**Background**

Growers with small, steep or wet fields can't bring a tractor sprayer in, and knapsack spraying is slow and exposes the operator. They need a crop spraying quadcopter drone that one person can run from a pickup. A specialist maker will sell about 300 a year through dealers, who also repair them. The maker has a general machine shop and an assembly floor, and buys from moulders, foundries, sheet-metal and laminate shops, finishers and electronics houses.

**Goals**

- Carry 10 litres (10 kg) of liquid and spray it all in one flight, at up to 5 bar.
- Fly for 0.1 h fully loaded, drawing about 3,600 W in hover.
- Full thrust at least 1.7 times the loaded weight.
- Cover a band at least 4 m wide with the nozzles 1.5 m above the crop.
- Fold by hand to fit a floor space of 900 by 900 mm.
- Battery change and tank filling in the field without tools.
- A dealer can replace a blade, motor or arm with ordinary workshop tools.

**Constraints**

- At most 20 kg with battery and empty tank.
- Battery: the dealers' standard 44.4 V, 16 Ah pack, 210 by 146 by 90 mm, 4.2 kg.
- Spray tips: standard 110 degree flat fans under quarter-turn caps, so that growers can use their own.
- Stands fully loaded on a 15 degree slope, facing any way.
- Survives a hard landing at three times the loaded weight, taken on one side.
- Whatever hangs below the arms will brush the crop, and must not break.
- Works at 0 to 40 °C in sun, dust and spray drift, and is rinsed by hand after use.

## Design

**What 10 litres asks of the rotors**

I work with 15 kg for the aircraft with battery and dry tank, so 25 kg at take-off. A tally of the pieces comes nearer 17 kg, still to be weighed, so I size the loads on 27 kg, or 265 N. Each rotor is designed for 127 N at full thrust, 508 N in all.

That thrust sets the arms. At the fold, 355 mm from the rotor, it bends the arm with 127 × 0.355 = 45 N m. A hard landing on one side puts 27 × 9.81 × 3 / 2 = 397 N into each of two legs.

**Where the arms fold**

The motors lie on a 1,400 mm diagonal, 990 mm from their neighbours. The propellers are 736 mm across, which leaves 254 mm between discs. A 610 mm propeller would shorten the arms, but ideal hover power rises as the diameter falls, here by about a fifth.

A fold at the root, 150 mm from the centre, leaves a 550 mm outer arm. Swung sideways, it makes the folded aircraft about 970 mm wide, over the limit, and the joint would see 70 N m. I put the fold at 345 mm. The arms swing 130 degrees about upright pins, and the blades lie back along them: 335 mm of blade in the 355 mm between rotor and fold. The folded plan is about 755 by 720 mm.

The two hinge halves meet face to face. A ribbed nylon sleeve on an M50 x 2 thread draws them together, and slides back 46 mm to free them. A latch would be quicker, but concentrates the load at one point; the sleeve pulls all round and needs no tool.

**Arms that carry thrust, leads and hose**

The outer tube is 6061 aluminium, 35 mm outside and 32 inside. At its cross screws the moment is 127 × 0.312 = 39.6 N m on a section modulus of 1,268 mm³, or 31 MPa. Carbon would save about 50 g an arm, under 1 % of take-off mass in all, and takes clamps and cross holes less kindly.

The inner arm changes from a 58 by 42 mm oblong between the frame plates to a 35 mm round end. It is die-cast in A380, one shape for all four arms, and its hollow narrows outward so that the core draws. Where it enters the hinge it sees about 29 MPa. Milled clamps join it to two laser-cut plates, 50 mm apart between centres, which take its bending as push and pull.

Two power leads, a signal lead and a 6 mm hose run inside each arm, with two loose turns beyond the fold.

**A motor that cools itself**

The propeller asks an estimated 2.6 N m at 2,850 rpm in hover and 5 N m at 3,900 rpm at full thrust. The direct-drive motor is rated 3.4 N m, with a 5.5 N m peak, so it needs no gearing. Two 6901 bearings carry the shaft, whose head takes the thrust.

The 80 A speed controller lies in the motor base. Ten vanes under the bell's crown draw air through the cover, past the controller and through the coils. A sealed motor would keep drift out, but would have to shed all its heat through its skin.

**Blades that fold and still hold**

Each blade is moulded in glass-filled nylon, in two hands. At 60 g, with its centre 170 mm from the shaft, it pulls 0.06 × 0.17 × 408² = 1.7 kN. The pivot bush stands in the hub below and in a plate above. Held below only, in a seat 2.5 mm deep, it would have to take about 10 N m there. The bolt tightens on the bush, so the blade stays free; a wave spring gives it friction.

**Battery in the tank, tank between the legs**

On top of the frame, the 4.2 kg pack would sit well above the arms and block the way to the electronics. Instead it lies in a well in the tank, its centre 94 mm below the arms' axes. A strap with a cam buckle holds it; it lifts 16 mm and draws out at the front. The filler is at the other end.

The tank is rotationally moulded polyethylene, which suits a hollow of this shape at 300 a year. Moulding shrinkage changes the distances between its inserts by up to 2.6 mm, so the battery tray and pump plate have slots that point at the middle of their patterns.

The skids are 554 mm apart and 430 mm long. The legs are 18 by 15 mm tube in 7075: the landing load gives about 118 MPa at the rail's peg hole, and two to three times that at its edge, which 6061 would not hold with any margin. Nylon tees join the tubes.

**Spray under the rotors**

A boom would need its own fold and would hang in the crop. One nozzle under each motor uses the arms as the boom. A 110 degree fan from 1.5 m covers 4.3 m, and the 990 mm spacing makes 5.3 m. A silicone stalk carries each rod, and bends when the crop catches it.

An 01 tip passes 0.39 L/min at 3 bar, so about 0.5 at 5 bar: 2 L/min from four, and an empty tank in 5 minutes. The bought pump gives 5 L/min; its bypass returns the rest. Spring-loaded diaphragm valves stop drips.

**Supply and electronics**

Hover draws about 82 A; the motors' peak torque would draw 4 × 58 = 232 A. The leads are 16 mm², and the plugs are rated 110 A continuous and 300 A peak. The varnished distribution board and the flight controller lie between the plates, under a formed ASA canopy, and come out through a hatch in the upper plate. The satellite antenna and compass stand on a mast, 96 mm above an arm's axis and clear of the battery's leads.

**Assembly and repair**

The tank is fitted out first, then clamped between the finished sides of the landing gear. The centre frame goes on top, then the arms, plugs, hoses, upper plate and canopy, and last the battery and propellers. A blade comes off with its hub plate. A motor leaves its tube after five screws and a hose coupler, but its leads run to plugs inside the frame, and the power plug is soldered on after threading.

**Check against the brief**

- 10 litres: estimated at 10 to 11, to be tested by filling.
- Sprayed in one flight: met by calculation, 5 minutes at 5 bar, of the 6 in 0.1 h.
- Flight of 0.1 h: met by calculation; 710 Wh / 3,600 W = 0.197 h, with no reserve taken off.
- Hover power: about 3,640 W at 27 kg, to be tested.
- Thrust: 508 / 265 = 1.9 at the design thrust, to be tested on a stand.
- Band: 5.3 m by geometry; the rotors' wash is to be tested.
- Folded size: met, about 755 by 720 mm against 900 by 900.
- Folding by hand: the arms fold without tools, but a lock that is safe in flight is missed, as the sleeve can turn back.
- Battery and filling without tools: met.
- Dealer repair: met, with a soldering iron for a motor or arm.
- Mass: 15 to 17 kg estimated against 20, to be weighed.
- Standard pack and tips: met. The well's floor is 152 by 217 mm for the pack's 146 by 210, and the quarter-turn caps are slotted for flat fans.
- 15 degree slope: met. Even with the centre of mass 50 mm off the middle, it could lie 616 mm up, and the aircraft is 607 mm tall.
- Hard landing: to be tested. At the rail's peg hole the legs see at most 3 × 118 = 354 MPa, and 7075 yields near 500; the tees, and the leg sockets with their M3 screws in the lower plate, need a drop test.
- Crop contact, heat, drift and rinsing: to be tested. The motors are open to the air that cools them.
- 300 a year: the processes suit it.

Weak spots, and what must change:

- Hand tightening loads the lock sleeve with a few hundred newtons, while full thrust asks at least 45 / 0.047, about 1 kN. The joint will give a little, and the nylon's creep needs testing. If the sleeve works loose, the aircraft falls, and only friction keeps it from turning back. It needs a catch, and one that drops between its 16 ribs won't do: it would keep the sleeve on, but let it back by up to 2 / 16 = 0.125 mm, while hand tightening stretches the nylon by some hundredths at most, so the joint would go slack. The catch must hold at any angle, open by hand and let the sleeve slide back its 46 mm. The hand-tight joint must also pass a fatigue test at full thrust.
- The blade root would see 14 N m on 75 mm³, about 190 MPa, in bending at full thrust if spin didn't straighten the blade. But the pull grows with the thrust, and balances the lift's 63.5 × 0.225 = 14 N m once the blade tilts by about 0.06 rad. With a root stiffness of about 1.5 N m², that leaves 0.06 × √(1,700 × 1.5) = 3 N m on 75 mm³, or 40 MPa, and the pull itself adds 15. Damp, this nylon breaks near 100 MPa, and a thrown blade can kill, so damp blades must pass a spin test above full speed, then repeated swings between hover and full thrust, before the first flight.
- The hinges don't hold a folded arm, and one that swings out can hit the carrier. A 25 mm strap with a cam buckle must come in the box, 2.7 m long for the 2.3 m or so round the four folded arms. It goes on before the aircraft is lifted, and stays on until it is set down.
- There is no stop button. The radio stops the motors and the plug isolates them. The flight controller is set so that, two seconds after it loses the link, it stops the pump, lands the aircraft where it is and then stops the motors, so that nobody reaches between the rotors for the plug.
- A quadcopter can't hold itself level after losing a rotor. The brief asks for four, so this stays open: the maker must say whether flying only where nobody is below is enough, and hasn't answered yet.

Still open, and not yet in the model below:

- Before release: the sleeve's catch, and the strap for the folded arms.

design.py (build123d, millimetres) builds the pieces and their assembly, and ends with product, the parts list, where each made piece names the folder of its shop programs. Its other words: bodies: what moves as one, the first standing still; joins: how the copies of a body hold; joints: a tree, each at 0 in the pose drawn; stops: copies that meet at the end of a range; couples: gears, screws, belts and cables; cables: drawn only; order: each copy with the way it comes from, and how far; show: about six seconds of the product at work; carries: the load of its use; yearly: how many are made in a year; spec: the ratings, loads, sizes and flows of such a product; drives: what moves each axis; tools: tool points with their payload; balances: it walks, flies, swims or balances. Part 1 of 4:

FILE: design.py
"""Four-rotor crop spraying drone, 10 litres, with folding arms."""

import functools
import math

from build123d import *


# ---------------------------------------------------------------- layout
MOTOR_R = 700  # half the motor diagonal
ARM_Z = 496  # height of the arms' axes
ARM_HEADINGS = (45, 135, 225, 315)  # far right, far left, near left, near right
ROTOR_HEADINGS = (130, 69, 52, 118)
BLADE_SWINGS = ((-4, 5), (0, 0), (0, 23), (0, 0))
ROTOR_SENSES = (1, -1, 1, -1)  # 1 turns anticlockwise, seen from above
NOZZLE_HEADINGS = (0, 0, 180, 180)  # where each drip valve points; its fan lies the same way, square across the line of flight
FOLD_R = 345  # centre to the fold
FOLD_ANGLE = 130

PITCH = {3: 0.5, 4: 0.7, 5: 0.8, 6: 1}  # ISO metric coarse
TAP_DRILL = {3: 2.5, 4: 3.3, 5: 4.2}
CLEAR = {3: 3.4, 4: 4.5, 5: 5.5}
SUNK_HEAD = 2.24  # ISO 10642 head, in screw diameters

# ---------------------------------------------------------------- centre frame
PLATE_T, UPPER_T, TRAY_T = 3.04, 1.9, 3
DECK_Z = 475  # top of the lower plate
BODY_HALF, BODY_DIAGONAL = 143, 158  # the octagon: centre to its square and to its slanted sides
UPPER_HALF, UPPER_DIAGONAL = 133.5, 152
HATCH_HALF, HATCH_DIAGONAL = 62, 70
ROOT_W, ROOT_H, ROOT_CORNER = 58, 42, 9  # the inner arm where it lies between the plates
ROOT_START, FLARE_START, FLARE_END, ROOT_END = 84, 160, 262, 308
PEG_R, PEG_D, PEG_HOLE = 120, 6, 6.3  # locates the inner arm on the lower plate
SADDLE_RS, SADDLE_HALF, SADDLE_TOP, SADDLE_SCREW_Y = (96, 146), 37.5, 27, 33.3
SADDLE_START, WEB_START, WEB_END, SADDLE_END, WEB_T, WEB_BLEND = 91, 101, 137, 151, 2.4, 7
SADDLE_GAP = 0.3  # under the feet, so that the screws squeeze the arm
GROMMET_HOLE, GROMMET_LIP = 10, 1.5
LEAD_D, LEAD_XS = 8, (-28, 28)  # the two 16 mm2 supply leads
LEAD_NOTCH_W, LEAD_NOTCH_Y, EDGING_T = 11, -115, 1  # they leave forward through lined notches, and lift clear of the battery's way out
LEAD_CLIP_Y, LEAD_CLIP_Z, LEAD_CLIP_REACH, LEAD_CLIP_T = -102, 6, 11, 1.6
SPLITTER_X, SPLITTER_Y, SPLITTER_Z, SPLITTER_HALF = -130, 20, 440, 8  # the last hose joints lie under the plate, outside the electronics bay
HOSE_HOLES = tuple((SPLITTER_X, end * SPLITTER_Y + side * SPLITTER_HALF) for end in (-1, 1) for side in (-1, 1))
AERIAL_HOLES, AERIAL_HOLE, AERIAL_L = ((-112, 0), (112, 0)), 6, 50  # the receiver's two aerials hang under the plate
PUMP_LEAD_HOLES = ((126, -13), (126, 13))
BOARD_HALF, BOARD_DIAGONAL, BOARD_T, BOARD_LIFT = 52, 54, 2, 8
BOARD_HOLES = tuple((x, y) for x in (-45, 45) for y in (-12, 12))
SOCKET_R, SOCKET_L, XT60_H = 38, 17, 8.2  # AMASS XT60 motor sockets
SUPPLY_PADS, TERMINAL_W, TERMINAL_H, TERMINAL_THREAD = ((-11, -43), (11, -43)), 13, 10, 9  # M6 press-fit terminals
TERMINAL_PINS, TERMINAL_PIN, TERMINAL_HOLE = tuple((2.54 * i, 2.54 * j) for i in range(-2, 3) for j in range(-2, 3)), 1.13, 1.5
LUG_T, LUG_L, LUG_SPLAY = 2, 23, 15  # the leads' crimped ring lugs
SMALL_SOCKET_HEADINGS, SMALL_SOCKET_R, SMALL_SOCKET_L, XT30_H = (0, 90), 40, 13, 5.2  # AMASS XT30 for the pump and the power module
XT60_PINS, XT30_PINS = (SOCKET_R + 1.5, 7.2, 2.7), (SMALL_SOCKET_R + 1, 5, 1.9)  # from the centre, pitch, hole
BOARD_TOP = DECK_Z + BOARD_LIFT + BOARD_T
CONTROLLER_W, CONTROLLER_L, CONTROLLER_H, PAD_T, PORT_Z, PORT_YS = 40, 54, 14, 3, 9, (-20, -10, 0, 10, 20)
MODULE_AT, RECEIVER_AT = (0, 104, DECK_Z), (-88, 0, DECK_Z)

CANOPY_WALL, CANOPY_DRAFT, CANOPY_EDGE = 2, 3, 7
CANOPY_PLAY = 0.3  # under its rim and over its skin, for the scatter of forming
CANOPY_EAVES, CANOPY_CROWN, RIB_TOP = 67, 78, 83  # above the rim
PANEL_HALF = 140  # centre to the sunken end panels
RIB_IN, RIB_OUT, RIB_HALF = 48, 82, 88
WINDOW_W, WINDOW_H = 61, 44
RIM_NOTCH_Y, RIM_NOTCH_W, RIM_NOTCH_H = 40, 4.8, 4  # beside an arm, for the antenna's and the status lamp's leads
RIM_NOTCHES = ((ARM_HEADINGS[0], -RIM_NOTCH_Y), (ARM_HEADINGS[2], RIM_NOTCH_Y))
STATUS_LAMP_Z = 24
LAMP_TAPE_T = 1
CANOPY_SCREW_X, CANOPY_SCREW_Z = 48, 5.5
BRACKET_L, BRACKET_W, BRACKET_H, BRACKET_SCREW = 18, 8, 10, 13.5

# ---------------------------------------------------------------- fold, along the arm from its pin
TUBE_D, TUBE_BORE = 35, 32
SOCKET_D, SOCKET_BORE, WIRE_WAY = 40, 35.1, 20.5
PIN_Y, PIN_D, PIN_L, PIN_PRESS, PIN_RUN = 17, 5, 24, 4.98, 5.03  # ISO 8734 pin and its reamed holes
KNUCKLE_R, KNUCKLE_BLEND, KNUCKLE_ROOM, TONGUE_HALF, FORK_HALF, FORK_TOP = 5.2, 3.4, 8.2, 6.5, 6.6, 12.2
FLANGE_D, FLANGE_L = 47, 19  # the lock sleeve pulls on this flange
LOCK_THREAD, LOCK_PITCH, LOCK_THREAD_L = 50, 2, 16  # M50 x 2
LOCK_RING_X = -23
INNER_MOUTH, INNER_SEAT = FLARE_END - FOLD_R, ROOT_END - FOLD_R + 1
OUTER_MOUTH, OUTER_SEAT = 57, 14
INNER_WINDOW, OUTER_WINDOW, WINDOW_SLOT = (-62, -38), (20, 37), 8
CROSS_SCREW_X, CROSS_HOLE, SPOT_FACE_D, SPOT_FACE_Y = 43, 3.2, 7, 20.6
SOCKET_SCREW_X, SOCKET_SCREW_SUNK = -48, 0.3  # two screws clock and hold the inner half; they lie sunk, so that the sleeve passes over them
SLIT_W, SLIT_L = 2.4, 22
SLEEVE_START, SLEEVE_END, SLEEVE_D, SLEEVE_RIM_D, SLEEVE_RIBS = -27, 22, 54, 58, 16
SLEEVE_RELIEF, SLEEVE_ROOM = -3, FLANGE_D + 0.4  # where its thread's relief ends, and its bore over the flange
COLLAR_D, COLLAR_W, COLLAR_SLIT, LUG_HALF, LUG_SCREW, LUG_END, LUG_BLEND = 44, 9, 1.5, 6, 4.4, 8, 2.5  # the lug's sizes count from the ring
COLLAR_BAND, COLLAR_BAND_DEPTH, COLLAR_BAND_RUN_OUT, COLLAR_BAND_END = 5, 0.5, 10, 34  # the sunken band between its two rims ends so many degrees short of a lug
INNER_COLLAR_X, OUTER_COLLAR_X = INNER_MOUTH + 1, OUTER_MOUTH - 1 - COLLAR_W
BARREL_D = 42  # the outer half between its thread and its collar, thick enough for the cross screws
SLEEVE_TRAVEL = SLEEVE_START - INNER_COLLAR_X - COLLAR_W  # back to the inner collar
MAST_D, MAST_HOLE, MAST_FOOT, MAST_SEAT, MAST_TOP = 5, 5.1, 36, 24, 96
MAST_L = MAST_TOP - MAST_SEAT - 2
ANTENNA_D, ANTENNA_H = 55, 15
MAST_TIE_Z, ANTENNA_LEAD_D = 46, 2.4

# ---------------------------------------------------------------- motor, from its axis at the height of the arm's
MOTOR_D = 84
BASE_BOTTOM, BASE_TOP, BASE_DECK, BASE_WALL = -10, 8, 4, 2.5
CLAMP_D, CLAMP_MOUTH, CLAMP_SEAT, CLAMP_END = 41, -104, -62, -44
CLAMP_LUG_Y, CLAMP_LUG_END, CLAMP_LUG_HALF, CLAMP_SCREW_Y, CLAMP_SCREW_XS = 27.5, -86, 6, 23.8, (-99.5, -91)
CLAMP_SLIT, SLIT_SAW_D, SLIT_SAW_X = 1.5, 100, -116
CLAMP_WINDOW_XS = (-90, -73)
LOCATING_X, LOCATING_Z = -78, -20.2  # a screw under the clamp stands in a hole of the tube, and holds the motor upright
LAMP_X, LAMP_STEM = -54, 8
LEAD_WAY_D, LEAD_WAY_Z, PHASE_WAY_X, PHASE_WAY_D = 12, -2.5, 30, 12
COVER_SCREW_R, HUB_SCREW_R, NOZZLE_SCREW_Y = 35.5, 16, 12.5
COVER_BOTTOM, COVER_WALL = -15, 2
# Cooling air comes in through the cover, passes the controller's fins, the deck and the coils, and is thrown out by vanes under the bell's crown
INLET_R, INLET_L, INLET_W, INLET_ANGLES = 27, 15, 3.4, (-24, -8, 8, 24)  # in each quarter of the cover
DECK_WINDOW, DECK_WINDOW_Y, DECK_VENTS, DECK_VENT_D = (30, 10.5), 29.5, ((25, 14), (-25, -14)), 10
VANES, VANE_T, VANE_IN, VANE_OUT, VANE_BLEND = 10, 4, 22, 40.2, 2.6
ESC_L, ESC_W, ESC_H, ESC_EAR_T, ESC_SCREWS = 38, 44, 10, 2, ((-23, 15), (23, -15))
STATOR_D, STATOR_BORE, STATOR_Z, STATOR_H, STATOR_SLOTS, MAGNETS = 72, 40, 13, 18, 36, 42
BEARING_BORE, BEARING_D, BEARING_W, BEARING_ZS = 12, 24, 6, (11, 29)  # 6901
BEARING_SEAT, JOURNAL_D = BEARING_D - 0.01, BEARING_BORE + 0.01  # M7 and m5
BELL_RIM, BELL_TOP, BELL_BORE, MAGNET_TOP = 8.6, 41, 81, 33
SHAFT_SEAT_D, PILOT_D, PILOT_H = 12.5, 16, 3
HUB_Z, HUB_T, HUB_HALF, HUB_SCREW, PIVOT_R = 42, 10.5, 15.5, 8, 33
EYE_T, EYE_HALF, WASHER_T, BUSH_D, TOP_PLATE_T = 8, 13, 0.8, 8, 3.42
NECK_T, NECK_END, EYE_GROOVE, EYE_GROOVE_DEPTH = 6.4, 19, (7.3, 9.9), 1.6  # a groove in each face cores the eye out
BUSH_SEAT, PIVOT_WASHER_T = 2.5, 1  # how deep the bush stands in the hub; the bolt is tightened on its top
BUSH_CHAMFER = 0.3  # leads the bush into the hub and into the plate's reamed hole
# A wave spring in the eye's upper groove presses the blade on its lower washer with 45 N: 0.2 N m of friction, against 0.09 of its weight
EYE_PLAY, WAVE_D, WAVE_BORE = 0.25, 19, 15
BLADE_Z = HUB_Z + HUB_T + WASHER_T + EYE_T / 2
TOP_PLATE_Z = HUB_Z + HUB_T + EYE_T + 2 * WASHER_T + EYE_PLAY
BLADE_FOLD = 90
# From the pivot: station, leading edge, trailing edge, pitch angle, thickness, rise, arch. A 29 x 11 inch propeller.
BLADE_ROWS = (
    (12, 11, -11, 0, 5.8, 0, 0), (22, 12.8, -13.2, 3, 6.2, 0, 0), (34, 15.5, -19.5, 10, 5.9, 0, 0.4), (48, 19, -33, 16, 5, 0, 1.2),
    (66, 23, -41, 18, 4.5, 0, 1.8), (90, 25, -41, 17.5, 4.3, 0, 2.1), (125, 25, -38, 15.5, 4, 0.3, 2.1), (165, 24, -33, 13, 3.7, 0.8, 1.9),
    (205, 22, -28, 11, 3.3, 1.4, 1.7), (245, 19.5, -23, 9.5, 2.9, 2, 1.4), (280, 17, -19, 8.5, 2.5, 2.7, 1.2), (305, 14.5, -16, 8, 2.2, 3.3, 1),
    (321, 12.5, -13.5, 7.5, 2, 3.7, 0.8), (330, 10, -10.5, 7.5, 1.8, 3.9, 0.5), (335, 6, -6.5, 7.5, 1.6, 4, 0.2),
)
BLADE_LAND = 0.9  # thickness of the leading and trailing edges

# ---------------------------------------------------------------- nozzle, from the same origin
ROD_D, ROD_BORE, ROD_TOP, ROD_BOTTOM = 14, 12, -45, -196
STALK_HEAD, STALK_END, STALK_D = -32, -71, 20
ROD_SLOT_Z, TUBE_SLOT_X, HOSE_SLOT_L = -93, -146, 28
HOSE_SLOT_W, TUBE_SLOT_W = 7.4, 9.4  # the arm tube's slot is lined by a grommet
NOZZLE_Z = -207  # the drip valve's axis
ROD_PIN_Z, ROD_PIN_D = -57, 3  # a spring pin holds the rod in its stalk
NOZZLE_TOP, NOZZLE_END, VALVE_END = 27, -33, 33  # from the valve's axis
NOZZLE_CLAMP_X, NOZZLE_CLAMP_Z, NOZZLE_LUG_HALF = -11.5, 23.5, 4  # the screw that clamps the body on the rod
NOZZLE_KEY_X, NOZZLE_KEY_Z = -10.7, 15.5  # the screw that stands in a hole of the rod and sets the fan's heading
ROD_KEY_HEADINGS = sorted({(nozzle + 180 - arm) % 360 for nozzle, arm in zip(NOZZLE_HEADINGS, ARM_HEADINGS)})  # one hole for each diagonal pair of arms
VALVE_SEAT_X, VALVE_LIFT, DIAPHRAGM_D, DIAPHRAGM_T, PLUNGER_D, PLUNGER_L = 8, 2, 14, 1.5, 6, 10
BAYONET_D, BAYONET_Z, BAYONET_PIN_D, BAYONET_PIN_R, BAYONET_TURN = 16, -27, 3.5, 10.2, 90  # a quarter-turn cap
TIP_D, TIP_FLATS = 10.2, 8  # the tip's flats lie in a slot of its cap
COUPLER_AT, COUPLER_DIP = (-50, 0, -69), 20

# ---------------------------------------------------------------- landing gear
LEG_D, LEG_BORE, LEG_SPLAY, LEG_Y = 18, 15, 18.5, 60
SKID_X, SKID_Z, SKID_L = 277, 13, 430
SKID_CHAMFER = 0.4  # inside and outside its open ends
FOOT_D, FOOT_L = 26, 110
RAIL_Z, TANK_CLAMP_Z = 195, 336
TEE_RUN, TEE_BRANCH, TEE_D, TEE_GAP, TEE_SCREW, TEE_PAD = 48, 34, 23, 0.4, 15, 5
TEE_PEG_D, TEE_PEG_H, TEE_PEG_HOLE = 3.7, 1.8, 4  # a peg in a tee's run keeps it from sliding
END_PEG_D, END_PEG_HOLE = 6.7, 7  # a stouter one in its branch takes the pull of a hard landing
TUBE_STANDOFF = 9.5  # from a tee's run to the end of the tube in its branch
END_PEG = 13  # from that end to its peg
LEG_SOCKET_FLANGE, LEG_SOCKET_SEAT, LEG_SOCKET_END, LEG_SOCKET_W, LEG_BOLT = -13, -14, -40, 24, -29  # along the leg
LEG_SOCKET_SCREWS = ((-14, 0), (9, -11), (9, 11))  # on the plate, from the leg's axis
TANK_CLAMP_T, TANK_CLAMP_D, TANK_CLAMP_REACH, TANK_CLAMP_TAB = 10, 24, 42, 13


def leg_x(z):
    return SKID_X - (z - SKID_Z) * math.tan(math.radians(LEG_SPLAY))


LEG_RUN = (DECK_Z - PLATE_T - SKID_Z) / math.cos(math.radians(LEG_SPLAY))
LEG_L = LEG_RUN + LEG_SOCKET_SEAT - TUBE_STANDOFF
LEG_BOLT_Z = LEG_L + LEG_BOLT - LEG_SOCKET_SEAT
LEG_PEG_Z = (RAIL_Z - SKID_Z) / math.cos(math.radians(LEG_SPLAY)) - TUBE_STANDOFF
RAIL_L = 2 * (LEG_Y - TUBE_STANDOFF)
SKID_PEG_ZS = (SKID_L / 2 - LEG_Y, SKID_L / 2 + LEG_Y)
BRACE_L = 2 * (leg_x(RAIL_Z) - TUBE_STANDOFF)

# ---------------------------------------------------------------- tank, in the product's frame
TANK_WALL, TANK_EDGE = 3, 7
TANK_HALF, TANK_NOSE, TANK_TAIL, TANK_WAIST, TANK_TOP = 141, -160, 258, 312, 380
PUMP_SEAT_Z, SUMP_Z, WELL_Z = 268, 221, 351
WELL_HALF, WELL_FRONT, WELL_BACK = 76, -131, 86
OUTLET_Y, OUTLET_HOLE, OUTLET_THREAD, OUTLET_PITCH, OUTLET_BORE, OUTLET_H = 50, 34, 36, 2, 26, 21  # M36 x 2
FILLER_AT, FILLER_TILT = (0, 200, 397), 30
FILLER_HOLE, FILLER_THREAD, FILLER_PITCH, FILLER_BORE, FILLER_H = 68, 70, 3, 56, 28  # M70 x 3
STRAINER_SEAT_D, STRAINER_SEAT_DEPTH = 61, 1.6  # sinks the strainer's rim under the sealing face
NECK_FLANGE = 3
# M4 heat-set inserts, 6.3 over the knurl, lie in blind pockets over which the wall runs unbroken
INSERT_HOLE, INSERT_L, POCKET_DEPTH = 5.6, 8, 9.5
# The inserts' distances scatter with the tank's shrinkage, by 1.1 each way at a strap loop, 1.4 at the pump plate and 2.6 at the tray
INSERT_SLOT_W, TRAY_SLOT_TRAVEL, PUMP_SLOT_TRAVEL = 4.8, 3, 2  # as wide as ISO 273 coarse
LOOP_HOLE = 5.2  # still narrower than the insert that the loop bears on
PUMP_PLATE_T = 3.04
PUMP_WASHER = (9, 4.3, 0.8)  # ISO 7089 M4: outside, bore, thickness
PUMP_PLATE_HOLES = tuple((x, y) for x in (-32, 32) for y in (-142, -104))
PUMP_FEET = tuple((x, y) for x in (-15, 15) for y in (-152, -132))
PUMP_Z, PUMP_PORT = 238, (33, -176, 227)
TRAY_X, TRAY_FRONT, TRAY_BACK = 62, -112, 74  # three inserts at the well's far end
TRAY_HOLES = (*((x, TRAY_FRONT) for x in (-TRAY_X, TRAY_X)), *((x, TRAY_BACK) for x in (-TRAY_X, 0, TRAY_X)))
TRAY_RECESS_W, TRAY_SEAT_T = 9, 1.5  # the screws' heads lie sunk, clear of the battery
BEAD_X, BEAD_W, BEAD_DEPTH, BEAD_FRONT, BEAD_BACK = 38, 12, 5, -100, 56  # two beads stiffen the well's floor
LOOP_X, LOOP_Y, LOOP_SPAN, LOOP_H, LOOP_W = 104, -4, 42, 8, 8
STRAP_W, STRAP_T = 25, 1.5
BATTERY_W, BATTERY_L, BATTERY_H, BATTERY_Y = 146, 210, 90, -23
BATTERY_LIFT = 16  # to pass over the well's front rim
BATTERY_PAD_T, BATTERY_PAD_L, BATTERY_PAD_XS = 3, 198, (-57, 0, 57)  # foam strips on the tray, over the heads of its screws
BATTERY_Z = WELL_Z + TRAY_T + BATTERY_PAD_T
METER_H, METER_FOOT_W, METER_FOOT_T, TIE_X = 24, 12, 3, 25
WRAP_TOP, WRAP_L, WRAP_D = (153, -22, 372), 120, 10  # spiral wrap round the leads to the pump and the flow meter
METER_AT = (138, 0, RAIL_Z + LEG_D / 2 + METER_H / 2)


# ---------------------------------------------------------------- helpers
UP, DOWN = (0, 0, 1), (0, 0, -1)
STANDING = (Align.CENTER, Align.CENTER, Align.MIN)


def outline(points, plane=Plane.XY, radius=0):
    """A polygon on a plane, with its corners rounded."""
    with BuildSketch(plane) as sketch:
        Polygon(*points, align=None)
        if radius:
            fillet(sketch.vertices(), radius)
    return sketch.sketch


def half_section(profile):
    """(radius, z) points, to revolve about Z."""
    return outline(profile, Plane.XZ)


def half_section_x(profile):
    """(radius, x) points, to revolve about X."""
    return outline([(x, r) for r, x in profile])


def octagon(half, diagonal):
    side = diagonal * math.sqrt(2) - half
    return [(half, -side), (half, side), (side, half), (-side, half), (-half, side), (-half, -side), (-side, -half), (side, -half)]


def ring(radius, count, first=0):
    return [(radius * math.cos(a), radius * math.sin(a)) for a in (math.radians(first + 360 * k / count) for k in range(count))]


def level(points, z):
    return [(x, y, z) for x, y in points]


def rods(points, along, d, length, mode=Mode.ADD):
    """Round bosses from the points, in the part that is being built."""
    with Locations(*[Plane(p, z_dir=along) for p in points]):
        Cylinder(d / 2, length, align=STANDING, mode=mode)


def holes(points, along, d, depth):
    rods(points, along, d, depth, Mode.SUBTRACT)


def cones(points, along, d0, d1, length, mode=Mode.ADD):
    with Locations(*[Plane(p, z_dir=along) for p in points]):
        Cone(d0 / 2, d1 / 2, length, align=STANDING, mode=mode)


def pilot_depth(size, depth):
    return depth + 3 * PITCH[size]


def tapped(points, along, size, depth):
    """Blind threads, with the tap drill's run-out."""
    holes(points, along, size, depth)
    holes(points, along, TAP_DRILL[size], pilot_depth(size, depth))


def countersunk(points, along, size, depth):
    """For ISO 10642 heads."""
    holes(points, along, CLEAR[size], depth)
    cones(points, along, SUNK_HEAD * size, CLEAR[size], (SUNK_HEAD * size - CLEAR[size]) / 2, Mode.SUBTRACT)


def shrink_slots(points, travel, width=INSERT_SLOT_W, z=0):
    """Slots over a pattern of the tank's inserts. Each points at the pattern's middle, the way that the moulding shrinks."""
    middle_x, middle_y = ((min(values) + max(values)) / 2 for values in zip(*points))
    with BuildSketch(Plane.XY.offset(z)) as slots:
        for x, y in points:
            with Locations((x, y)):
                SlotCenterToCenter(travel, width, rotation=math.degrees(math.atan2(y - middle_y, x - middle_x)))
    return slots.sketch


def facet(azimuth, elevation, point):
    """A flat of a moulded body: where its outward normal points, and a point on it."""
    a, e = math.radians(azimuth), math.radians(elevation)
    return Plane(point, z_dir=(math.cos(a) * math.cos(e), math.sin(a) * math.cos(e), math.sin(e)))


def both_sides(facets):
    return facets + [(180 - a, e, (-p[0], p[1], p[2])) for a, e, p in facets if abs(a) != 90 and abs(e) != 90]


def both_ends(facets):
    return facets + [(-a, e, (p[0], -p[1], p[2])) for a, e, p in facets if a % 180 and abs(e) != 90]


def faceted(facets, inset):
    """The block that the facets bound, each moved in by inset."""
    with BuildPart() as block:
        Box(2000, 2000, 2000)
        for row in facets:
            split(bisect_by=facet(*row).offset(-inset), keep=Keep.BOTTOM)
    return block.part.solid()


def rounded(core, radius):
    """A faceted core grown by the radius, so that its edges are round."""
    return core.offset_3d([], radius, kind=Kind.ARC).solid()


# ---------------------------------------------------------------- canopy
def canopy_body(inset):
    """The canopy as a solid from its rim at z = 0, inset under its outer face."""
    corner = BODY_DIAGONAL / math.sqrt(2)
    floor = (0, -90, (0, 0, -20))
    shell = both_sides(both_ends([
        floor, (0, 90, (0, 0, CANOPY_CROWN)),
        (0, CANOPY_DRAFT, (BODY_HALF, 0, 0)), (45, CANOPY_DRAFT, (corner, corner, 0)), (90, CANOPY_DRAFT, (0, PANEL_HALF, 0)),
        (0, 81, (BODY_HALF, 0, CANOPY_EAVES)), (45, 79, (corner, corner, CANOPY_EAVES - 1)), (90, 78, (0, PANEL_HALF, CANOPY_EAVES)),
    ]))
    rib = both_ends([
        floor, (0, 90, (0, 0, RIB_TOP)),
        (90, CANOPY_DRAFT, (0, BODY_HALF, 0)), (45, CANOPY_DRAFT, (corner - 0.6, corner - 0.6, 0)),
        (90, 75, (0, RIB_HALF, RIB_TOP)), (45, 71, (RIB_OUT, RIB_HALF - 8, RIB_TOP)),
        (0, 42, (RIB_OUT, 0, RIB_TOP)), (0, CANOPY_DRAFT, (RIB_OUT + 30, 0, 0)),
        (180, 35, (RIB_IN, 0, RIB_TOP)), (180, CANOPY_DRAFT, (RIB_IN - 10, 0, 0)), (125, CANOPY_DRAFT, (RIB_IN + 10, BODY_HALF, 0)),
    ])
    with BuildPart() as body:
        add(rounded(faceted(shell, CANOPY_EDGE), CANOPY_EDGE - inset))
        band = rounded(faceted(rib, CANOPY_EDGE - 2), CANOPY_EDGE - 2 - inset)
        add([band, band.mirror(Plane.YZ)])
    return body.part


def canopy_screw(x, end):
    """On the outer face of an end panel, z pointing out; from the rim."""
    y = PANEL_HALF - CANOPY_SCREW_Z * math.tan(math.radians(CANOPY_DRAFT))
    return facet(90 * end, CANOPY_DRAFT, (x, y * end, CANOPY_SCREW_Z))


CANOPY_SCREWS = [canopy_screw(x, end) for end in (-1, 1) for x in (-CANOPY_SCREW_X, CANOPY_SCREW_X)]


@functools.cache
def make_canopy():
    with BuildPart() as canopy:
        add(canopy_body(0))
        add(canopy_body(CANOPY_WALL), mode=Mode.SUBTRACT)
        split(bisect_by=Plane.XY.offset(CANOPY_PLAY), keep=Keep.TOP)
        with PolarLocations(BODY_DIAGONAL, 4, ARM_HEADINGS[0]):
            Box(20, WINDOW_W, 2 * WINDOW_H, mode=Mode.SUBTRACT)
        with Locations(*[Rot(0, 0, heading) * Pos(BODY_DIAGONAL, y, 0) for heading, y in RIM_NOTCHES]):
            Box(20, RIM_NOTCH_W, 2 * RIM_NOTCH_H, mode=Mode.SUBTRACT)
        for seat in CANOPY_SCREWS:
            holes([seat.origin + seat.z_dir], -seat.z_dir, CLEAR[3], CANOPY_WALL + 2)
    return canopy.part


# ---------------------------------------------------------------- tank
def leg_place(side, y, z):
    """On a leg's axis at that height: z up the leg, x outward."""
    return Pos(side * leg_x(z), y, z) * Rot(0, 0, 90 - 90 * side) * Rot(0, -LEG_SPLAY, 0)


LEGS = [(side, end) for side in (1, -1) for end in (-1, 1)]
TANK_SEATS = [leg_place(side, end * LEG_Y, TANK_CLAMP_Z) * Pos(-TANK_CLAMP_REACH, 0, 0) * Rot(180, 0, 0) for side, end in LEGS]
PUMP_SEATS = [Pos(x, y, PUMP_SEAT_Z) * Rot(180, 0, 0) for x, y in PUMP_PLATE_HOLES]
TRAY_SEATS = [Pos(x, y, WELL_Z) for x, y in TRAY_HOLES]
LOOP_SEATS = [Pos(x, LOOP_Y + y, TANK_TOP) for x in (-LOOP_X, LOOP_X) for y in (-LOOP_SPAN / 2, LOOP_SPAN / 2)]
INSERT_SEATS = TANK_SEATS + PUMP_SEATS + TRAY_SEATS + LOOP_SEATS  # z points out of the tank
FILLER = Pos(FILLER_AT) * Rot(-FILLER_TILT, 0, 0)


def clamp_pocket(side, y):
    """The facets of a recess in the tank's flank, whose roof bears on a tank clamp."""
    x, z = leg_x(TANK_CLAMP_Z), TANK_CLAMP_Z
    out = 90 - 90 * side
    return [(180 - out, 90 - LEG_SPLAY, (side * x, y, z)), (180 - out, 8, (side * 117, y, TANK_WAIST)),
            (90, 8, (0, y + 15, TANK_WAIST)), (-90, 8, (0, y - 15, TANK_WAIST)),
            (out, 0, (side * 200, y, 0)), (0, -90, (0, 0, 200))]


@functools.cache
def tank_core():
    """The tank's flats, one edge radius under its skin."""
    nose, tail = (87, TANK_NOSE, TANK_WAIST), (TANK_HALF, 150, TANK_WAIST)
    belly = both_sides([
        (0, 2, (TANK_HALF, 0, TANK_WAIST)), (0, -48, (TANK_HALF, 0, TANK_WAIST)), (0, 30, (TANK_HALF - 1, 0, 342)), (0, 90, (0, 0, TANK_TOP)),
        (-90, 2, nose), (-90, -40, (0, TANK_NOSE, 304)), (-90, 82, (0, TANK_NOSE, 369)),
        (-41, 2, nose), (-41, -24, nose), (-41, 42, (113, -128, 352)),
        (0, -90, (0, 0, SUMP_Z)), (-90, -85, (0, 15, SUMP_Z)), (90, -80, (0, 85, SUMP_Z)),
        (28, 2, tail), (28, -14, tail), (90, 2, (0, TANK_TAIL, TANK_WAIST)), (90, -30, (0, TANK_TAIL, TANK_WAIST)),
        (90, 78, (0, 60, TANK_TOP)),  # the far end
    ])
    chin = both_sides([(0, -3, (53, 0, 300)), (-90, -1.5, (0, TANK_NOSE + 2, TANK_WAIST)), (0, 90, (0, 0, 330)), (90, 0, (0, -100, 0)), (0, -90, (0, 0, 240))])
    hump = both_sides([(0, 8, (74, 0, 350)), (-90, 18, (0, WELL_BACK + 4, WELL_Z)), (0, 90, (0, 0, 424)), (90, 90 - FILLER_TILT, FILLER_AT),
                       (90, 4, (0, TANK_TAIL - 4, 330)), (40, 6, (50, TANK_TAIL - 4, 330)), (0, -90, (0, 0, TANK_WAIST))])
    well = both_sides([(0, -90, (0, 0, WELL_Z)), (0, -18, (WELL_HALF, 0, WELL_Z)), (-90, -18, (0, WELL_FRONT, WELL_Z)),
                       (90, -18, (0, WELL_BACK, WELL_Z)), (0, 90, (0, 0, 460))])
    pump_bay = [(0, 90, (0, 0, PUMP_SEAT_Z)), (90, 20, (0, -88, PUMP_SEAT_Z)), (0, -90, (0, 0, 150))]
    notch = both_sides([(0, -90, (0, 0, 359)), (0, -35, (13, 0, 359)), (90, 0, (0, -100, 0)), (0, 90, (0, 0, 400))])
    beads = [[(0, -90, (0, 0, WELL_Z - BEAD_DEPTH)), (0, 90, (0, 0, 400)), (-90, -20, (0, BEAD_FRONT, WELL_Z)), (90, -20, (0, BEAD_BACK, WELL_Z)),
              (0, -20, (x + BEAD_W / 2, 0, WELL_Z - BEAD_DEPTH)), (180, -20, (x - BEAD_W / 2, 0, WELL_Z - BEAD_DEPTH))] for x in (-BEAD_X, BEAD_X)]
    with BuildPart() as core:
        add([faceted(belly, TANK_EDGE), faceted(chin, TANK_EDGE), faceted(hump, TANK_EDGE)])
        for recess in [well, pump_bay, notch, *beads] + [clamp_pocket(side, end * LEG_Y) for side, end in LEGS]:
            add(faceted(recess, -TANK_EDGE), mode=Mode.SUBTRACT)
    return core.part.solid()


@functools.cache
def tank_skin():
    return rounded(tank_core(), TANK_EDGE)


def tank_room():
    return rounded(tank_skin(), -TANK_WALL)


@functools.cache
def insert_pocket():
    """From the tank's skin at z = 0."""
    with BuildPart() as pocket:
        rods([(0, 0, 0)], DOWN, INSERT_HOLE, POCKET_DEPTH)
    return pocket.part


@functools.cache
def insert_boss():
    """The wall that builds up over a pocket's pin."""
    with BuildPart() as boss:
        rods([(0, 0, -1)], DOWN, INSERT_HOLE + 2 * TANK_WALL, POCKET_DEPTH + TANK_WALL - 1)
        fillet(boss.edges().sort_by(Axis.Z)[0], TANK_WALL)
    return boss.part


@functools.cache
def make_tank():
    with BuildPart() as tank:
        add(tank_skin())
        add(tank_room(), mode=Mode.SUBTRACT)
        holes([(0, OUTLET_Y, SUMP_Z)], UP, OUTLET_HOLE, TANK_WALL + 1)
        with Locations(FILLER):
            Cylinder(FILLER_HOLE / 2, 2 * TANK_WALL + 2, mode=Mode.SUBTRACT)
        add([seat * insert_boss() for seat in INSERT_SEATS])
        add([seat * insert_pocket() for seat in INSERT_SEATS], mode=Mode.SUBTRACT)
    return tank.part


def neck_outside(thread, hole, height):
    """From the mouth: thread, weld flange, and a spigot for the tank's wall."""
    neck, spigot = thread / 2, hole / 2 - 0.1
    return [(neck - 1.5, height), (neck, height - 1.5), (neck, NECK_FLANGE), (neck + 6, NECK_FLANGE), (neck + 6, 0), (spigot, 0), (spigot, -TANK_WALL)]


def weld_neck(thread, hole, height, bore):
    """Spin-welded into the tank"""
    with BuildPart() as neck:
        revolve(half_section(neck_outside(thread, hole, height) + [(bore / 2, -TANK_WALL), (bore / 2, height)]), Axis.Z)
    return neck.part


FILLER_NECK, OUTLET_NECK = (FILLER_THREAD, FILLER_HOLE, FILLER_H, FILLER_BORE), (OUTLET_THREAD, OUTLET_HOLE, OUTLET_H, OUTLET_BORE)


def make_filler_neck():
    with BuildPart() as neck:
        add(weld_neck(*FILLER_NECK))
        holes([(0, 0, FILLER_H)], DOWN, STRAINER_SEAT_D, STRAINER_SEAT_DEPTH)
    return neck.part


def make_outlet_neck():
    return weld_neck(*OUTLET_NECK)


GASKET_T, GASKET_FITTED = 2, 1.6
GASKET_GRIP = 0.6  # a cap's gasket is this much wider than the relief behind its thread, whose crests keep it in


def minor(d, pitch):
    return d - 1.0825 * pitch


def screw_cap(thread, depth, wall, ribs):
    """A ribbed cap, open toward -z, its sealing face at z = 0."""
    bore, outside = thread / 2, thread / 2 + wall
    with BuildPart() as cap:
        revolve(half_section([(0, 0), (bore, 0), (bore, 1 - depth), (bore + 1, -depth),
                              (outside + 0.4, -depth), (outside, wall - 1.5), (outside - 1.5, wall), (0, wall)]), Axis.Z)
        cones(level(ring(outside, ribs), -depth), UP, 3.6, 2.8, depth - 1)
    return cap.part


FILLER_CAP_DEPTH, OUTLET_CAP_DEPTH, CAP_WALL, VENT_D = 20, 15, 2.5, 6
ELBOW_THREAD, ELBOW_PITCH, OUTLET_BOSS = 13.16, 1.337, 11  # G1/4


@functools.cache
def make_filler_cap():
    with BuildPart() as cap:
        add(screw_cap(FILLER_THREAD, FILLER_CAP_DEPTH, CAP_WALL, 18))
        holes([(0, 0, 0)], UP, VENT_D, CAP_WALL)
    return cap.part


@functools.cache
def make_outlet_cap():
    with BuildPart() as cap:
        add(screw_cap(OUTLET_THREAD, OUTLET_CAP_DEPTH, CAP_WALL, 12))
        cones([(0, 0, CAP_WALL)], UP, 19.4, 19, OUTLET_BOSS - CAP_WALL)
        holes([(0, 0, 0)], UP, ELBOW_THREAD, OUTLET_BOSS)
    return cap.part


def annulus(outside, bore, height):
    with BuildPart() as piece:
        with BuildSketch():
            Circle(outside / 2)
            Circle(bore / 2, mode=Mode.SUBTRACT)
        extrude(amount=height)
    return piece.part


# Outside, bore, thickness
FILLER_GASKET, OUTLET_GASKET = (FILLER_THREAD + GASKET_GRIP, 59, GASKET_T), (OUTLET_THREAD + GASKET_GRIP, 25, GASKET_T)


def make_filler_gasket():
    return annulus(*FILLER_GASKET)


def make_outlet_gasket():
    return annulus(*OUTLET_GASKET)


def tray_slots():
    return shrink_slots(TRAY_HOLES, TRAY_SLOT_TRAVEL)


def tray_recesses():
    return shrink_slots(TRAY_HOLES, TRAY_SLOT_TRAVEL, TRAY_RECESS_W, TRAY_SEAT_T)


@functools.cache
def make_battery_tray():
    """Lies on the floor of the tank's well"""
    with BuildPart() as tray:
        with BuildSketch():
            with Locations((0, (WELL_FRONT + WELL_BACK) / 2)):
                RectangleRounded(2 * WELL_HALF - 4, WELL_BACK - WELL_FRONT - 4, 10)
            for side in (-1, 1):
                with Locations(*[(side * 32, y) for y in range(-88, 48, 22)]):
                    SlotOverall(48, 8, rotation=side * 20, mode=Mode.SUBTRACT)
        extrude(amount=TRAY_T)
        extrude(tray_slots(), TRAY_T, mode=Mode.SUBTRACT)
        extrude(tray_recesses(), TRAY_T - TRAY_SEAT_T, mode=Mode.SUBTRACT)
    return tray.part


LOOP_GAP, LOOP_BLEND = 4, 2.5


@functools.cache
def make_strap_loop():
    """A bridge along x that the battery strap passes under."""
    with BuildPart() as loop:
        with BuildSketch(Plane.XZ) as side:
            Rectangle(LOOP_SPAN + 10, LOOP_H, align=(Align.CENTER, Align.MIN))
            fillet(side.vertices().group_by(Axis.Y)[-1], 1)
            RectangleRounded(STRAP_W + 6, 2 * LOOP_GAP, LOOP_BLEND, mode=Mode.SUBTRACT)
        extrude(amount=LOOP_W / 2, both=True)
        holes([(x, 0, 0) for x in (-LOOP_SPAN / 2, LOOP_SPAN / 2)], UP, LOOP_HOLE, LOOP_H)
    return loop.part


@functools.cache
def make_pump_plate():
    with BuildPart() as plate:
        with BuildSketch():
            with Locations((0, -129)):
                RectangleRounded(78, 64, 6)
            with Locations((0, -112)):
                SlotOverall(44, 16, mode=Mode.SUBTRACT)
        extrude(amount=PUMP_PLATE_T)
        extrude(shrink_slots(PUMP_PLATE_HOLES, PUMP_SLOT_TRAVEL), PUMP_PLATE_T, mode=Mode.SUBTRACT)
        countersunk(level(PUMP_FEET, PUMP_PLATE_T), DOWN, 3, PUMP_PLATE_T)
    return plate.part


# ---------------------------------------------------------------- centre frame
def on_arms(points, headings=ARM_HEADINGS):
    """Points given along and across an arm, for all four arms."""
    return [(x * math.cos(a) - y * math.sin(a), x * math.sin(a) + y * math.cos(a)) for a in map(math.radians, headings) for x, y in points]


SADDLE_HOLES = on_arms([(r, y) for r in SADDLE_RS for y in (-SADDLE_SCREW_Y, SADDLE_SCREW_Y)])
PEG_HOLES = on_arms([(PEG_R, 0)])
LEG_HOLES = [(side * (leg_x(DECK_Z - PLATE_T) + x), end * LEG_Y + y) for side, end in LEGS for x, y in LEG_SOCKET_SCREWS]
BRACKET_Y = PANEL_HALF - CANOPY_WALL / math.cos(math.radians(CANOPY_DRAFT))
BRACKET_HOLES = [(x, end * (BRACKET_Y - BRACKET_SCREW)) for end in (-1, 1) for x in (-CANOPY_SCREW_X, CANOPY_SCREW_X)]
GROMMET_HOLES = HOSE_HOLES + PUMP_LEAD_HOLES
LEAD_CLIP_HOLES = [(x - math.copysign(LEAD_CLIP_REACH, x), LEAD_CLIP_Y) for x in LEAD_XS]


@functools.cache
def make_lower_plate():
    with BuildPart() as plate:
        extrude(outline(octagon(BODY_HALF, BODY_DIAGONAL), radius=CANOPY_EDGE), PLATE_T)
        holes(level(SADDLE_HOLES, 0), UP, CLEAR[4], PLATE_T)
        holes(level(LEG_HOLES + BRACKET_HOLES + LEAD_CLIP_HOLES + list(BOARD_HOLES), 0), UP, CLEAR[3], PLATE_T)
        holes(level(PEG_HOLES, 0), UP, PEG_HOLE, PLATE_T)
        holes(level(GROMMET_HOLES, 0), UP, GROMMET_HOLE, PLATE_T)
        holes(level(AERIAL_HOLES, 0), UP, AERIAL_HOLE, PLATE_T)
        with BuildSketch():
            with Locations(*[(x, -BODY_HALF) for x in LEAD_XS]):
                SlotCenterToCenter(2 * (BODY_HALF + LEAD_NOTCH_Y), LEAD_NOTCH_W, rotation=90)
        extrude(amount=PLATE_T, mode=Mode.SUBTRACT)
    return plate.part


@functools.cache
def make_upper_plate():
    """The board and the flight controller come out through its hatch"""
    with BuildPart() as plate:
        extrude(outline(octagon(UPPER_HALF, UPPER_DIAGONAL), radius=6), UPPER_T)
        extrude(outline(octagon(HATCH_HALF, HATCH_DIAGONAL), radius=10), UPPER_T, mode=Mode.SUBTRACT)
        with BuildSketch():
            with PolarLocations(98, 4):
                RectangleRounded(32, 56, 10)
        extrude(amount=UPPER_T, mode=Mode.SUBTRACT)
        holes(level(SADDLE_HOLES, 0), UP, CLEAR[4], UPPER_T)
    return plate.part


SADDLE_FOOT, SADDLE_THREAD, CHANNEL_W = SADDLE_GAP - ROOT_H / 2, 9.5, ROOT_W + 0.4
SADDLE_SCREWS = [(r, y) for r in SADDLE_RS for y in (-SADDLE_SCREW_Y, SADDLE_SCREW_Y)]


def saddle_plan():
    """The arm clamp from above: four posts, a web at each side and a window between its bridges."""
    middle, length = (WEB_START + WEB_END) / 2, WEB_END - WEB_START
    with BuildSketch() as plan:
        with Locations((SADDLE_START, 0)):
            RectangleRounded(SADDLE_END - SADDLE_START, 2 * SADDLE_HALF, 1, align=(Align.MIN, Align.CENTER))
        with Locations(*[(middle, side * (CHANNEL_W / 2 + WEB_T + 10)) for side in (-1, 1)]):
            RectangleRounded(length, 20, WEB_BLEND, mode=Mode.SUBTRACT)
        with Locations((middle, 0)):
            RectangleRounded(length, CHANNEL_W - 0.6, WEB_BLEND, mode=Mode.SUBTRACT)
    return plan.sketch


@functools.cache
def make_arm_clamp():
    """Two bridges over the inner arm. Their webs turn the arm's bending into push and pull in the two plates"""
    with BuildPart() as saddle:
        extrude(saddle_plan(), SADDLE_TOP)
        extrude(saddle_plan(), SADDLE_FOOT)
        with Locations((SADDLE_START, 0, ROOT_H / 2)):
            Box(SADDLE_END, CHANNEL_W, ROOT_H, align=(Align.MIN, Align.CENTER, Align.MAX), mode=Mode.SUBTRACT)
        for z, along in ((SADDLE_FOOT, UP), (SADDLE_TOP, DOWN)):
            tapped(level(SADDLE_SCREWS, z), along, 4, SADDLE_THREAD)
    return saddle.part


BRACKET_THREAD = 7


def bracket_seat():
    """On the bracket's leaning face, z pointing in."""
    return facet(90, -CANOPY_DRAFT, (0, CANOPY_SCREW_Z * math.tan(math.radians(CANOPY_DRAFT)), CANOPY_SCREW_Z - 0.1))


@functools.cache
def make_canopy_bracket():
    lean = BRACKET_H * math.tan(math.radians(CANOPY_DRAFT))
    with BuildPart() as bracket:
        extrude(outline([(0, 0), (BRACKET_L, 0), (BRACKET_L, BRACKET_H), (lean, BRACKET_H)], Plane.YZ), BRACKET_W / 2, both=True)
        holes([(0, BRACKET_SCREW, 0)], UP, 3, BRACKET_H)
        seat = bracket_seat()
        tapped([seat.origin - seat.z_dir * 0.1], seat.z_dir, 3, BRACKET_THREAD)
    return bracket.part


@functools.cache
def make_distribution_board():
    with BuildPart() as board:
        extrude(outline(octagon(BOARD_HALF, BOARD_DIAGONAL)), BOARD_T)
        holes(level(BOARD_HOLES, 0), UP, 3.2, BOARD_T)
        holes([(x + u, y + v, 0) for x, y in SUPPLY_PADS for u, v in TERMINAL_PINS], UP, TERMINAL_HOLE, BOARD_T)
        for (radius, pitch, hole), headings in ((XT60_PINS, ARM_HEADINGS), (XT30_PINS, SMALL_SOCKET_HEADINGS)):
            holes(level(on_arms([(radius, -pitch / 2), (radius, pitch / 2)], headings), 0), UP, hole, BOARD_T)
    return board.part


# ---------------------------------------------------------------- inner arm
def arm_section(x, width, height, corner, lean):
    """Across the arm at x: a rounded oblong whose flanks lean in from the parting."""
    y, z = width / 2, height / 2
    with BuildSketch(Plane.YZ.offset(x)) as section:
        Polygon((y, 0), (y - lean, z), (lean - y, z), (-y, 0), (lean - y, -z), (y - lean, -z), align=None)
        fillet([v for v in section.vertices() if abs(v.Y) > 1], corner)
    return section.sketch.face()


NECK_D, ROOT_LEAN = 36.4, 0.4
NECK_START = FLARE_END - 4  # where its hollow has become round
ROOT_WALLS = (3, 3.7, 3, 3.5)  # at the root, at both ends of the flare and at the tip
FLARE_DRAFT = 1  # how much the hollow narrows along the flare for its core's draft alone
FLARE = (0, 0.05, 0.2, 0.42, 0.62, 0.78, 0.89, 0.96, 0.99, 1)  # how far the flare has gone from oblong to round, at even steps


def flare_rows():
    """Station, width, height and corner radius of the flare."""
    step = (FLARE_END - FLARE_START) / (len(FLARE) - 1)
    return [(FLARE_START + k * step, ROOT_W + (NECK_D - ROOT_W) * f, ROOT_H + (NECK_D - ROOT_H) * f, ROOT_CORNER + (NECK_D / 2 - 0.6 - ROOT_CORNER) * f)
            for k, f in enumerate(FLARE)]


def arm_room(past=0):
    """The hollow of the inner arm; it narrows all the way out, so that its core draws."""
    root, start, end, tip = ROOT_WALLS
    flare = [start + FLARE_DRAFT * k / (len(FLARE) - 1) + (end - start - FLARE_DRAFT) * f for k, f in enumerate(FLARE)]
    walls = [root - past * (start - root) / (FLARE_START - ROOT_START), *flare,
             tip + past * (tip - end) / (ROOT_END - NECK_START)]
    rows = [(ROOT_START - past, ROOT_W, ROOT_H, ROOT_CORNER), *flare_rows()[:-1],
            *[(x, TUBE_D + 1, TUBE_D + 1, TUBE_D / 2) for x in (NECK_START, ROOT_END + past)]]
    sections = []
    for (x, width, height, corner), wall in zip(rows, walls):
        with BuildSketch(Plane.YZ.offset(x)) as section:
            RectangleRounded(width - 2 * wall, height - 2 * wall, corner - wall)
        sections.append(section.sketch.face())
    with BuildPart() as room:
        loft(sections, ruled=True)
    return room.part


def arm_skin():
    """Flares from a round end to an oblong root; x counts from the drone's centre."""
    with BuildPart() as skin:
        extrude(arm_section(ROOT_START, ROOT_W, ROOT_H, ROOT_CORNER, ROOT_LEAN), FLARE_START - ROOT_START, dir=(1, 0, 0))
        loft([arm_section(*row, ROOT_LEAN) for row in flare_rows()])
        revolve(half_section_x([(0, FLARE_END), (TUBE_D / 2, FLARE_END), (TUBE_D / 2, ROOT_END - 1), (TUBE_D / 2 - 0.8, ROOT_END), (0, ROOT_END)]), Axis.X)
        cones([(PEG_R, 0, -ROOT_H / 2)], DOWN, PEG_D, PEG_D - 0.4, 2)
    return skin.part


@functools.cache
def make_inner_arm():
    with BuildPart() as arm:
        add(arm_skin())
        add(arm_room(1), mode=Mode.SUBTRACT)
        holes([(FOLD_R + SOCKET_SCREW_X, 0, -TUBE_D)], UP, 3, 2 * TUBE_D)
    return arm.part


# ---------------------------------------------------------------- fold
def knuckle_plan(way):
    """What is left of a hinge half, seen along its pin: way is -1 for the inner half and 1 for the outer."""
    reach = 100
    mitre = reach / math.tan(math.radians(FOLD_ANGLE / 2))
    with BuildSketch() as plan:
        corners = [(0, -30), (way * reach, -30), (way * reach, PIN_Y + mitre), (0, PIN_Y)]
        Polygon(*corners[::way], align=None)
        with Locations((0, PIN_Y)):
            Circle(KNUCKLE_R)
        on_knuckle = [v for v in plan.vertices() if abs(math.hypot(v.X, v.Y - PIN_Y) - KNUCKLE_R) < 0.01]
        fillet([v for v in on_knuckle if way * v.X > -0.01 and (abs(v.X) < 0.01 or v.Y > PIN_Y + 0.1)], KNUCKLE_BLEND)
    return plan.sketch


GROOVE_D, GROOVE_W = 37, 2.65  # for a 37 x 2 O-ring
INNER_HINGE_OUTSIDE = [(SOCKET_D / 2 - 0.5, INNER_MOUTH), (SOCKET_D / 2, INNER_MOUTH + 0.5), (SOCKET_D / 2, -FLANGE_L),
                       (FLANGE_D / 2, -FLANGE_L), (FLANGE_D / 2, KNUCKLE_R + 0.5)]

INNER_HINGE_INSIDE = [(SOCKET_BORE / 2 + 0.5, INNER_MOUTH), (SOCKET_BORE / 2, INNER_MOUTH + 0.5), (SOCKET_BORE / 2, INNER_SEAT),
                      (15, INNER_SEAT), (15, -20), (WIRE_WAY / 2, -13), (WIRE_WAY / 2, KNUCKLE_R + 0.5)]
OUTER_HINGE_OUTSIDE = [(SOCKET_D / 2 - 0.5, OUTER_MOUTH), (SOCKET_D / 2, OUTER_MOUTH - 0.5), (SOCKET_D / 2, OUTER_COLLAR_X),
                       (BARREL_D / 2, OUTER_COLLAR_X), (BARREL_D / 2, LOCK_THREAD_L),
                       (LOCK_THREAD / 2 - 1.4, LOCK_THREAD_L), (LOCK_THREAD / 2, LOCK_THREAD_L - 1.4), (LOCK_THREAD / 2, 2.4),
                       (FLANGE_D / 2, 1), (FLANGE_D / 2, -KNUCKLE_R - 0.5)]
OUTER_HINGE_INSIDE = [(SOCKET_BORE / 2 + 0.5, OUTER_MOUTH), (SOCKET_BORE / 2, OUTER_MOUTH - 0.5), (SOCKET_BORE / 2, OUTER_SEAT + 4),
                      (WIRE_WAY / 2 + 2, OUTER_SEAT + 4), (WIRE_WAY / 2, OUTER_SEAT), (WIRE_WAY / 2, -KNUCKLE_R - 0.5)]
SOCKET_SINK_D = SUNK_HEAD * 3 + 2 * SOCKET_SCREW_SUNK
TUBE_START, TUBE_END = FOLD_R + OUTER_SEAT + 4, MOTOR_R + CLAMP_SEAT


def socket_openings(window, mouth):
    """The two windows and the slit of a hinge half, cut from the part that is being built."""
    with BuildSketch(Plane.XZ) as slot:
        with Locations((sum(window) / 2, 0)):
            SlotOverall(window[1] - window[0], WINDOW_SLOT)
    extrude(slot.sketch, SOCKET_D, both=True, mode=Mode.SUBTRACT)
    with BuildSketch() as slit:
        with Locations((mouth, 0)):
            SlotOverall(2 * SLIT_L, SLIT_W)
    extrude(slit.sketch, -SOCKET_D, mode=Mode.SUBTRACT)


@functools.cache
def make_inner_hinge():
    with BuildPart() as half:
        revolve(half_section_x(INNER_HINGE_OUTSIDE + INNER_HINGE_INSIDE[::-1]), Axis.X)
        near, far = LOCK_RING_X - GROOVE_W / 2, LOCK_RING_X + GROOVE_W / 2
        revolve(half_section_x([(GROOVE_D / 2, near), (SOCKET_D, near), (SOCKET_D, far), (GROOVE_D / 2, far)]), Axis.X, mode=Mode.SUBTRACT)
        extrude(knuckle_plan(-1), FLANGE_D, both=True, mode=Mode.INTERSECT)
        holes([(0, PIN_Y, FORK_TOP)], UP, 2 * KNUCKLE_ROOM, 20)
        holes([(0, PIN_Y, -FORK_TOP)], DOWN, 2 * KNUCKLE_ROOM, 20)
        with BuildSketch(Plane.XZ.offset(KNUCKLE_ROOM - PIN_Y)):
            SlotCenterToCenter(2 * KNUCKLE_ROOM, 2 * FORK_HALF)
        extrude(amount=-20, mode=Mode.SUBTRACT)
        holes([(0, PIN_Y, -FORK_TOP)], UP, PIN_PRESS, 2 * FORK_TOP)
        socket_openings(INNER_WINDOW, INNER_MOUTH)
        for side in (-1, 1):
            mouth, inward = [(SOCKET_SCREW_X, 0, side * SOCKET_D / 2)], (0, 0, -side)
            holes(mouth, inward, CLEAR[3], 4)
            cones(mouth, inward, SOCKET_SINK_D, CLEAR[3], (SOCKET_SINK_D - CLEAR[3]) / 2, Mode.SUBTRACT)
    return half.part


@functools.cache
def make_outer_hinge():
    with BuildPart() as half:
        revolve(half_section_x(OUTER_HINGE_OUTSIDE + OUTER_HINGE_INSIDE[::-1]), Axis.X)
        extrude(knuckle_plan(1), FLANGE_D, both=True, mode=Mode.INTERSECT)
        holes([(0, PIN_Y, TONGUE_HALF)], UP, 2 * KNUCKLE_ROOM, 25)
        holes([(0, PIN_Y, -TONGUE_HALF)], DOWN, 2 * KNUCKLE_ROOM, 25)
        holes([(0, PIN_Y, -TONGUE_HALF)], UP, PIN_RUN, 2 * TONGUE_HALF)
        socket_openings(OUTER_WINDOW, OUTER_MOUTH)
        for side in (-1, 1):
            holes([(CROSS_SCREW_X, side * SPOT_FACE_Y, 0)], (0, side, 0), SPOT_FACE_D, 2)
            holes([(CROSS_SCREW_X, side * SPOT_FACE_Y, 0)], (0, -side, 0), 3, 4)
    return half.part


@functools.cache
def make_lock_sleeve():
    """A fluted union nut: its lip pulls the inner half's flange, its thread the outer half."""
    rim, lip = SLEEVE_END - 7, SOCKET_D / 2 + 0.2
    with BuildPart() as sleeve:
        revolve(half_section_x([
            (lip, SLEEVE_START), (SLEEVE_D / 2 - 2.8, SLEEVE_START), (SLEEVE_D / 2 + 0.6, SLEEVE_START + 12), (SLEEVE_D / 2 + 1, rim),
            (SLEEVE_RIM_D / 2, rim), (SLEEVE_RIM_D / 2 + 0.1, SLEEVE_END),
            (LOCK_THREAD / 2 + 1.1, SLEEVE_END), (LOCK_THREAD / 2 + 1, LOCK_THREAD_L + 1), (LOCK_THREAD / 2, LOCK_THREAD_L), (LOCK_THREAD / 2, SLEEVE_RELIEF),
            (SLEEVE_ROOM / 2 + 0.2, SLEEVE_RELIEF), (SLEEVE_ROOM / 2, -FLANGE_L), (lip + 0.3, -FLANGE_L), (lip + 0.08, -FLANGE_L - 0.8)]), Axis.X)
        cones([(SLEEVE_START, y, z) for y, z in ring(SLEEVE_D / 2 + 2.9, SLEEVE_RIBS)], (1, 0, 0), 7, 6, rim - SLEEVE_START, Mode.SUBTRACT)
    return sleeve.part


def slit_ring(bore, outside, width, arm=None):
    """A clamp ring about z with its screw lug toward -y; arm is a sketch that is joined to it."""
    r = outside / 2
    with BuildPart() as clamp:
        with BuildSketch() as plan:
            Circle(r)
            RectangleRounded(2 * LUG_HALF, r + LUG_END, 1, align=(Align.CENTER, Align.MAX))
            if arm:
                add(arm)
            fillet([v for v in plan.vertices() if abs(math.hypot(v.X, v.Y) - r) < 0.01 and abs(v.Y) > 0.01], LUG_BLEND)
            Circle(bore / 2, mode=Mode.SUBTRACT)
            Rectangle(COLLAR_SLIT, outside, align=(Align.CENTER, Align.MAX), mode=Mode.SUBTRACT)
        extrude(amount=width)
        holes([(0, -r - LUG_SCREW, width / 2)], (1, 0, 0), CLEAR[3], LUG_HALF)
        holes([(0, -r - LUG_SCREW, width / 2)], (-1, 0, 0), 3, LUG_HALF)
    return clamp.part


COLLAR_BAND_R = COLLAR_D / 2 - COLLAR_BAND_DEPTH + COLLAR_BAND_RUN_OUT
# From and to, in degrees about the collar
PLAIN_BANDS = [(COLLAR_BAND_END - 90, 270 - COLLAR_BAND_END)]
MAST_BANDS = [(COLLAR_BAND_END - 90, 90 - COLLAR_BAND_END), (90 + COLLAR_BAND_END, 270 - COLLAR_BAND_END)]


def sink_bands(bands):
    """Cut from the collar that is being built."""
    for start, end in bands:
        with BuildSketch(Plane.XY.offset((COLLAR_W - COLLAR_BAND) / 2)) as band:
            SlotArc(Edge.make_circle(COLLAR_BAND_R, start_angle=start, end_angle=end), 2 * COLLAR_BAND_RUN_OUT)
        extrude(band.sketch, COLLAR_BAND, dir=UP, mode=Mode.SUBTRACT)


@functools.cache
def make_hinge_collar():
    with BuildPart() as collar:
        add(slit_ring(SOCKET_D, COLLAR_D, COLLAR_W))
        sink_bands(PLAIN_BANDS)
    return collar.part


@functools.cache
def make_mast_collar():
    with BuildSketch() as post:
        RectangleRounded(COLLAR_W + 1, MAST_FOOT, 1, align=(Align.CENTER, Align.MIN))
    with BuildPart() as collar:
        add(slit_ring(SOCKET_D, COLLAR_D, COLLAR_W, post.sketch))
        sink_bands(MAST_BANDS)
        holes([(0, MAST_FOOT, COLLAR_W / 2)], (0, -1, 0), MAST_HOLE, MAST_FOOT - MAST_SEAT)
    return collar.part


def make_mast():
    with BuildPart() as mast:
        Cylinder(MAST_D / 2, MAST_L, align=STANDING)
    return mast.part


ANTENNA_SEAT, ANTENNA_SOCKET = [(4.5, -10), (4.5, -3), (15, -2), (15, 0)], 8


def make_antenna_seat():
    with BuildPart() as seat:
        foot = ANTENNA_SEAT[0][1]
        revolve(half_section([(0, foot)] + ANTENNA_SEAT + [(0, 0)]), Axis.Z)
        holes([(0, 0, foot)], UP, MAST_HOLE, ANTENNA_SOCKET)
    return seat.part
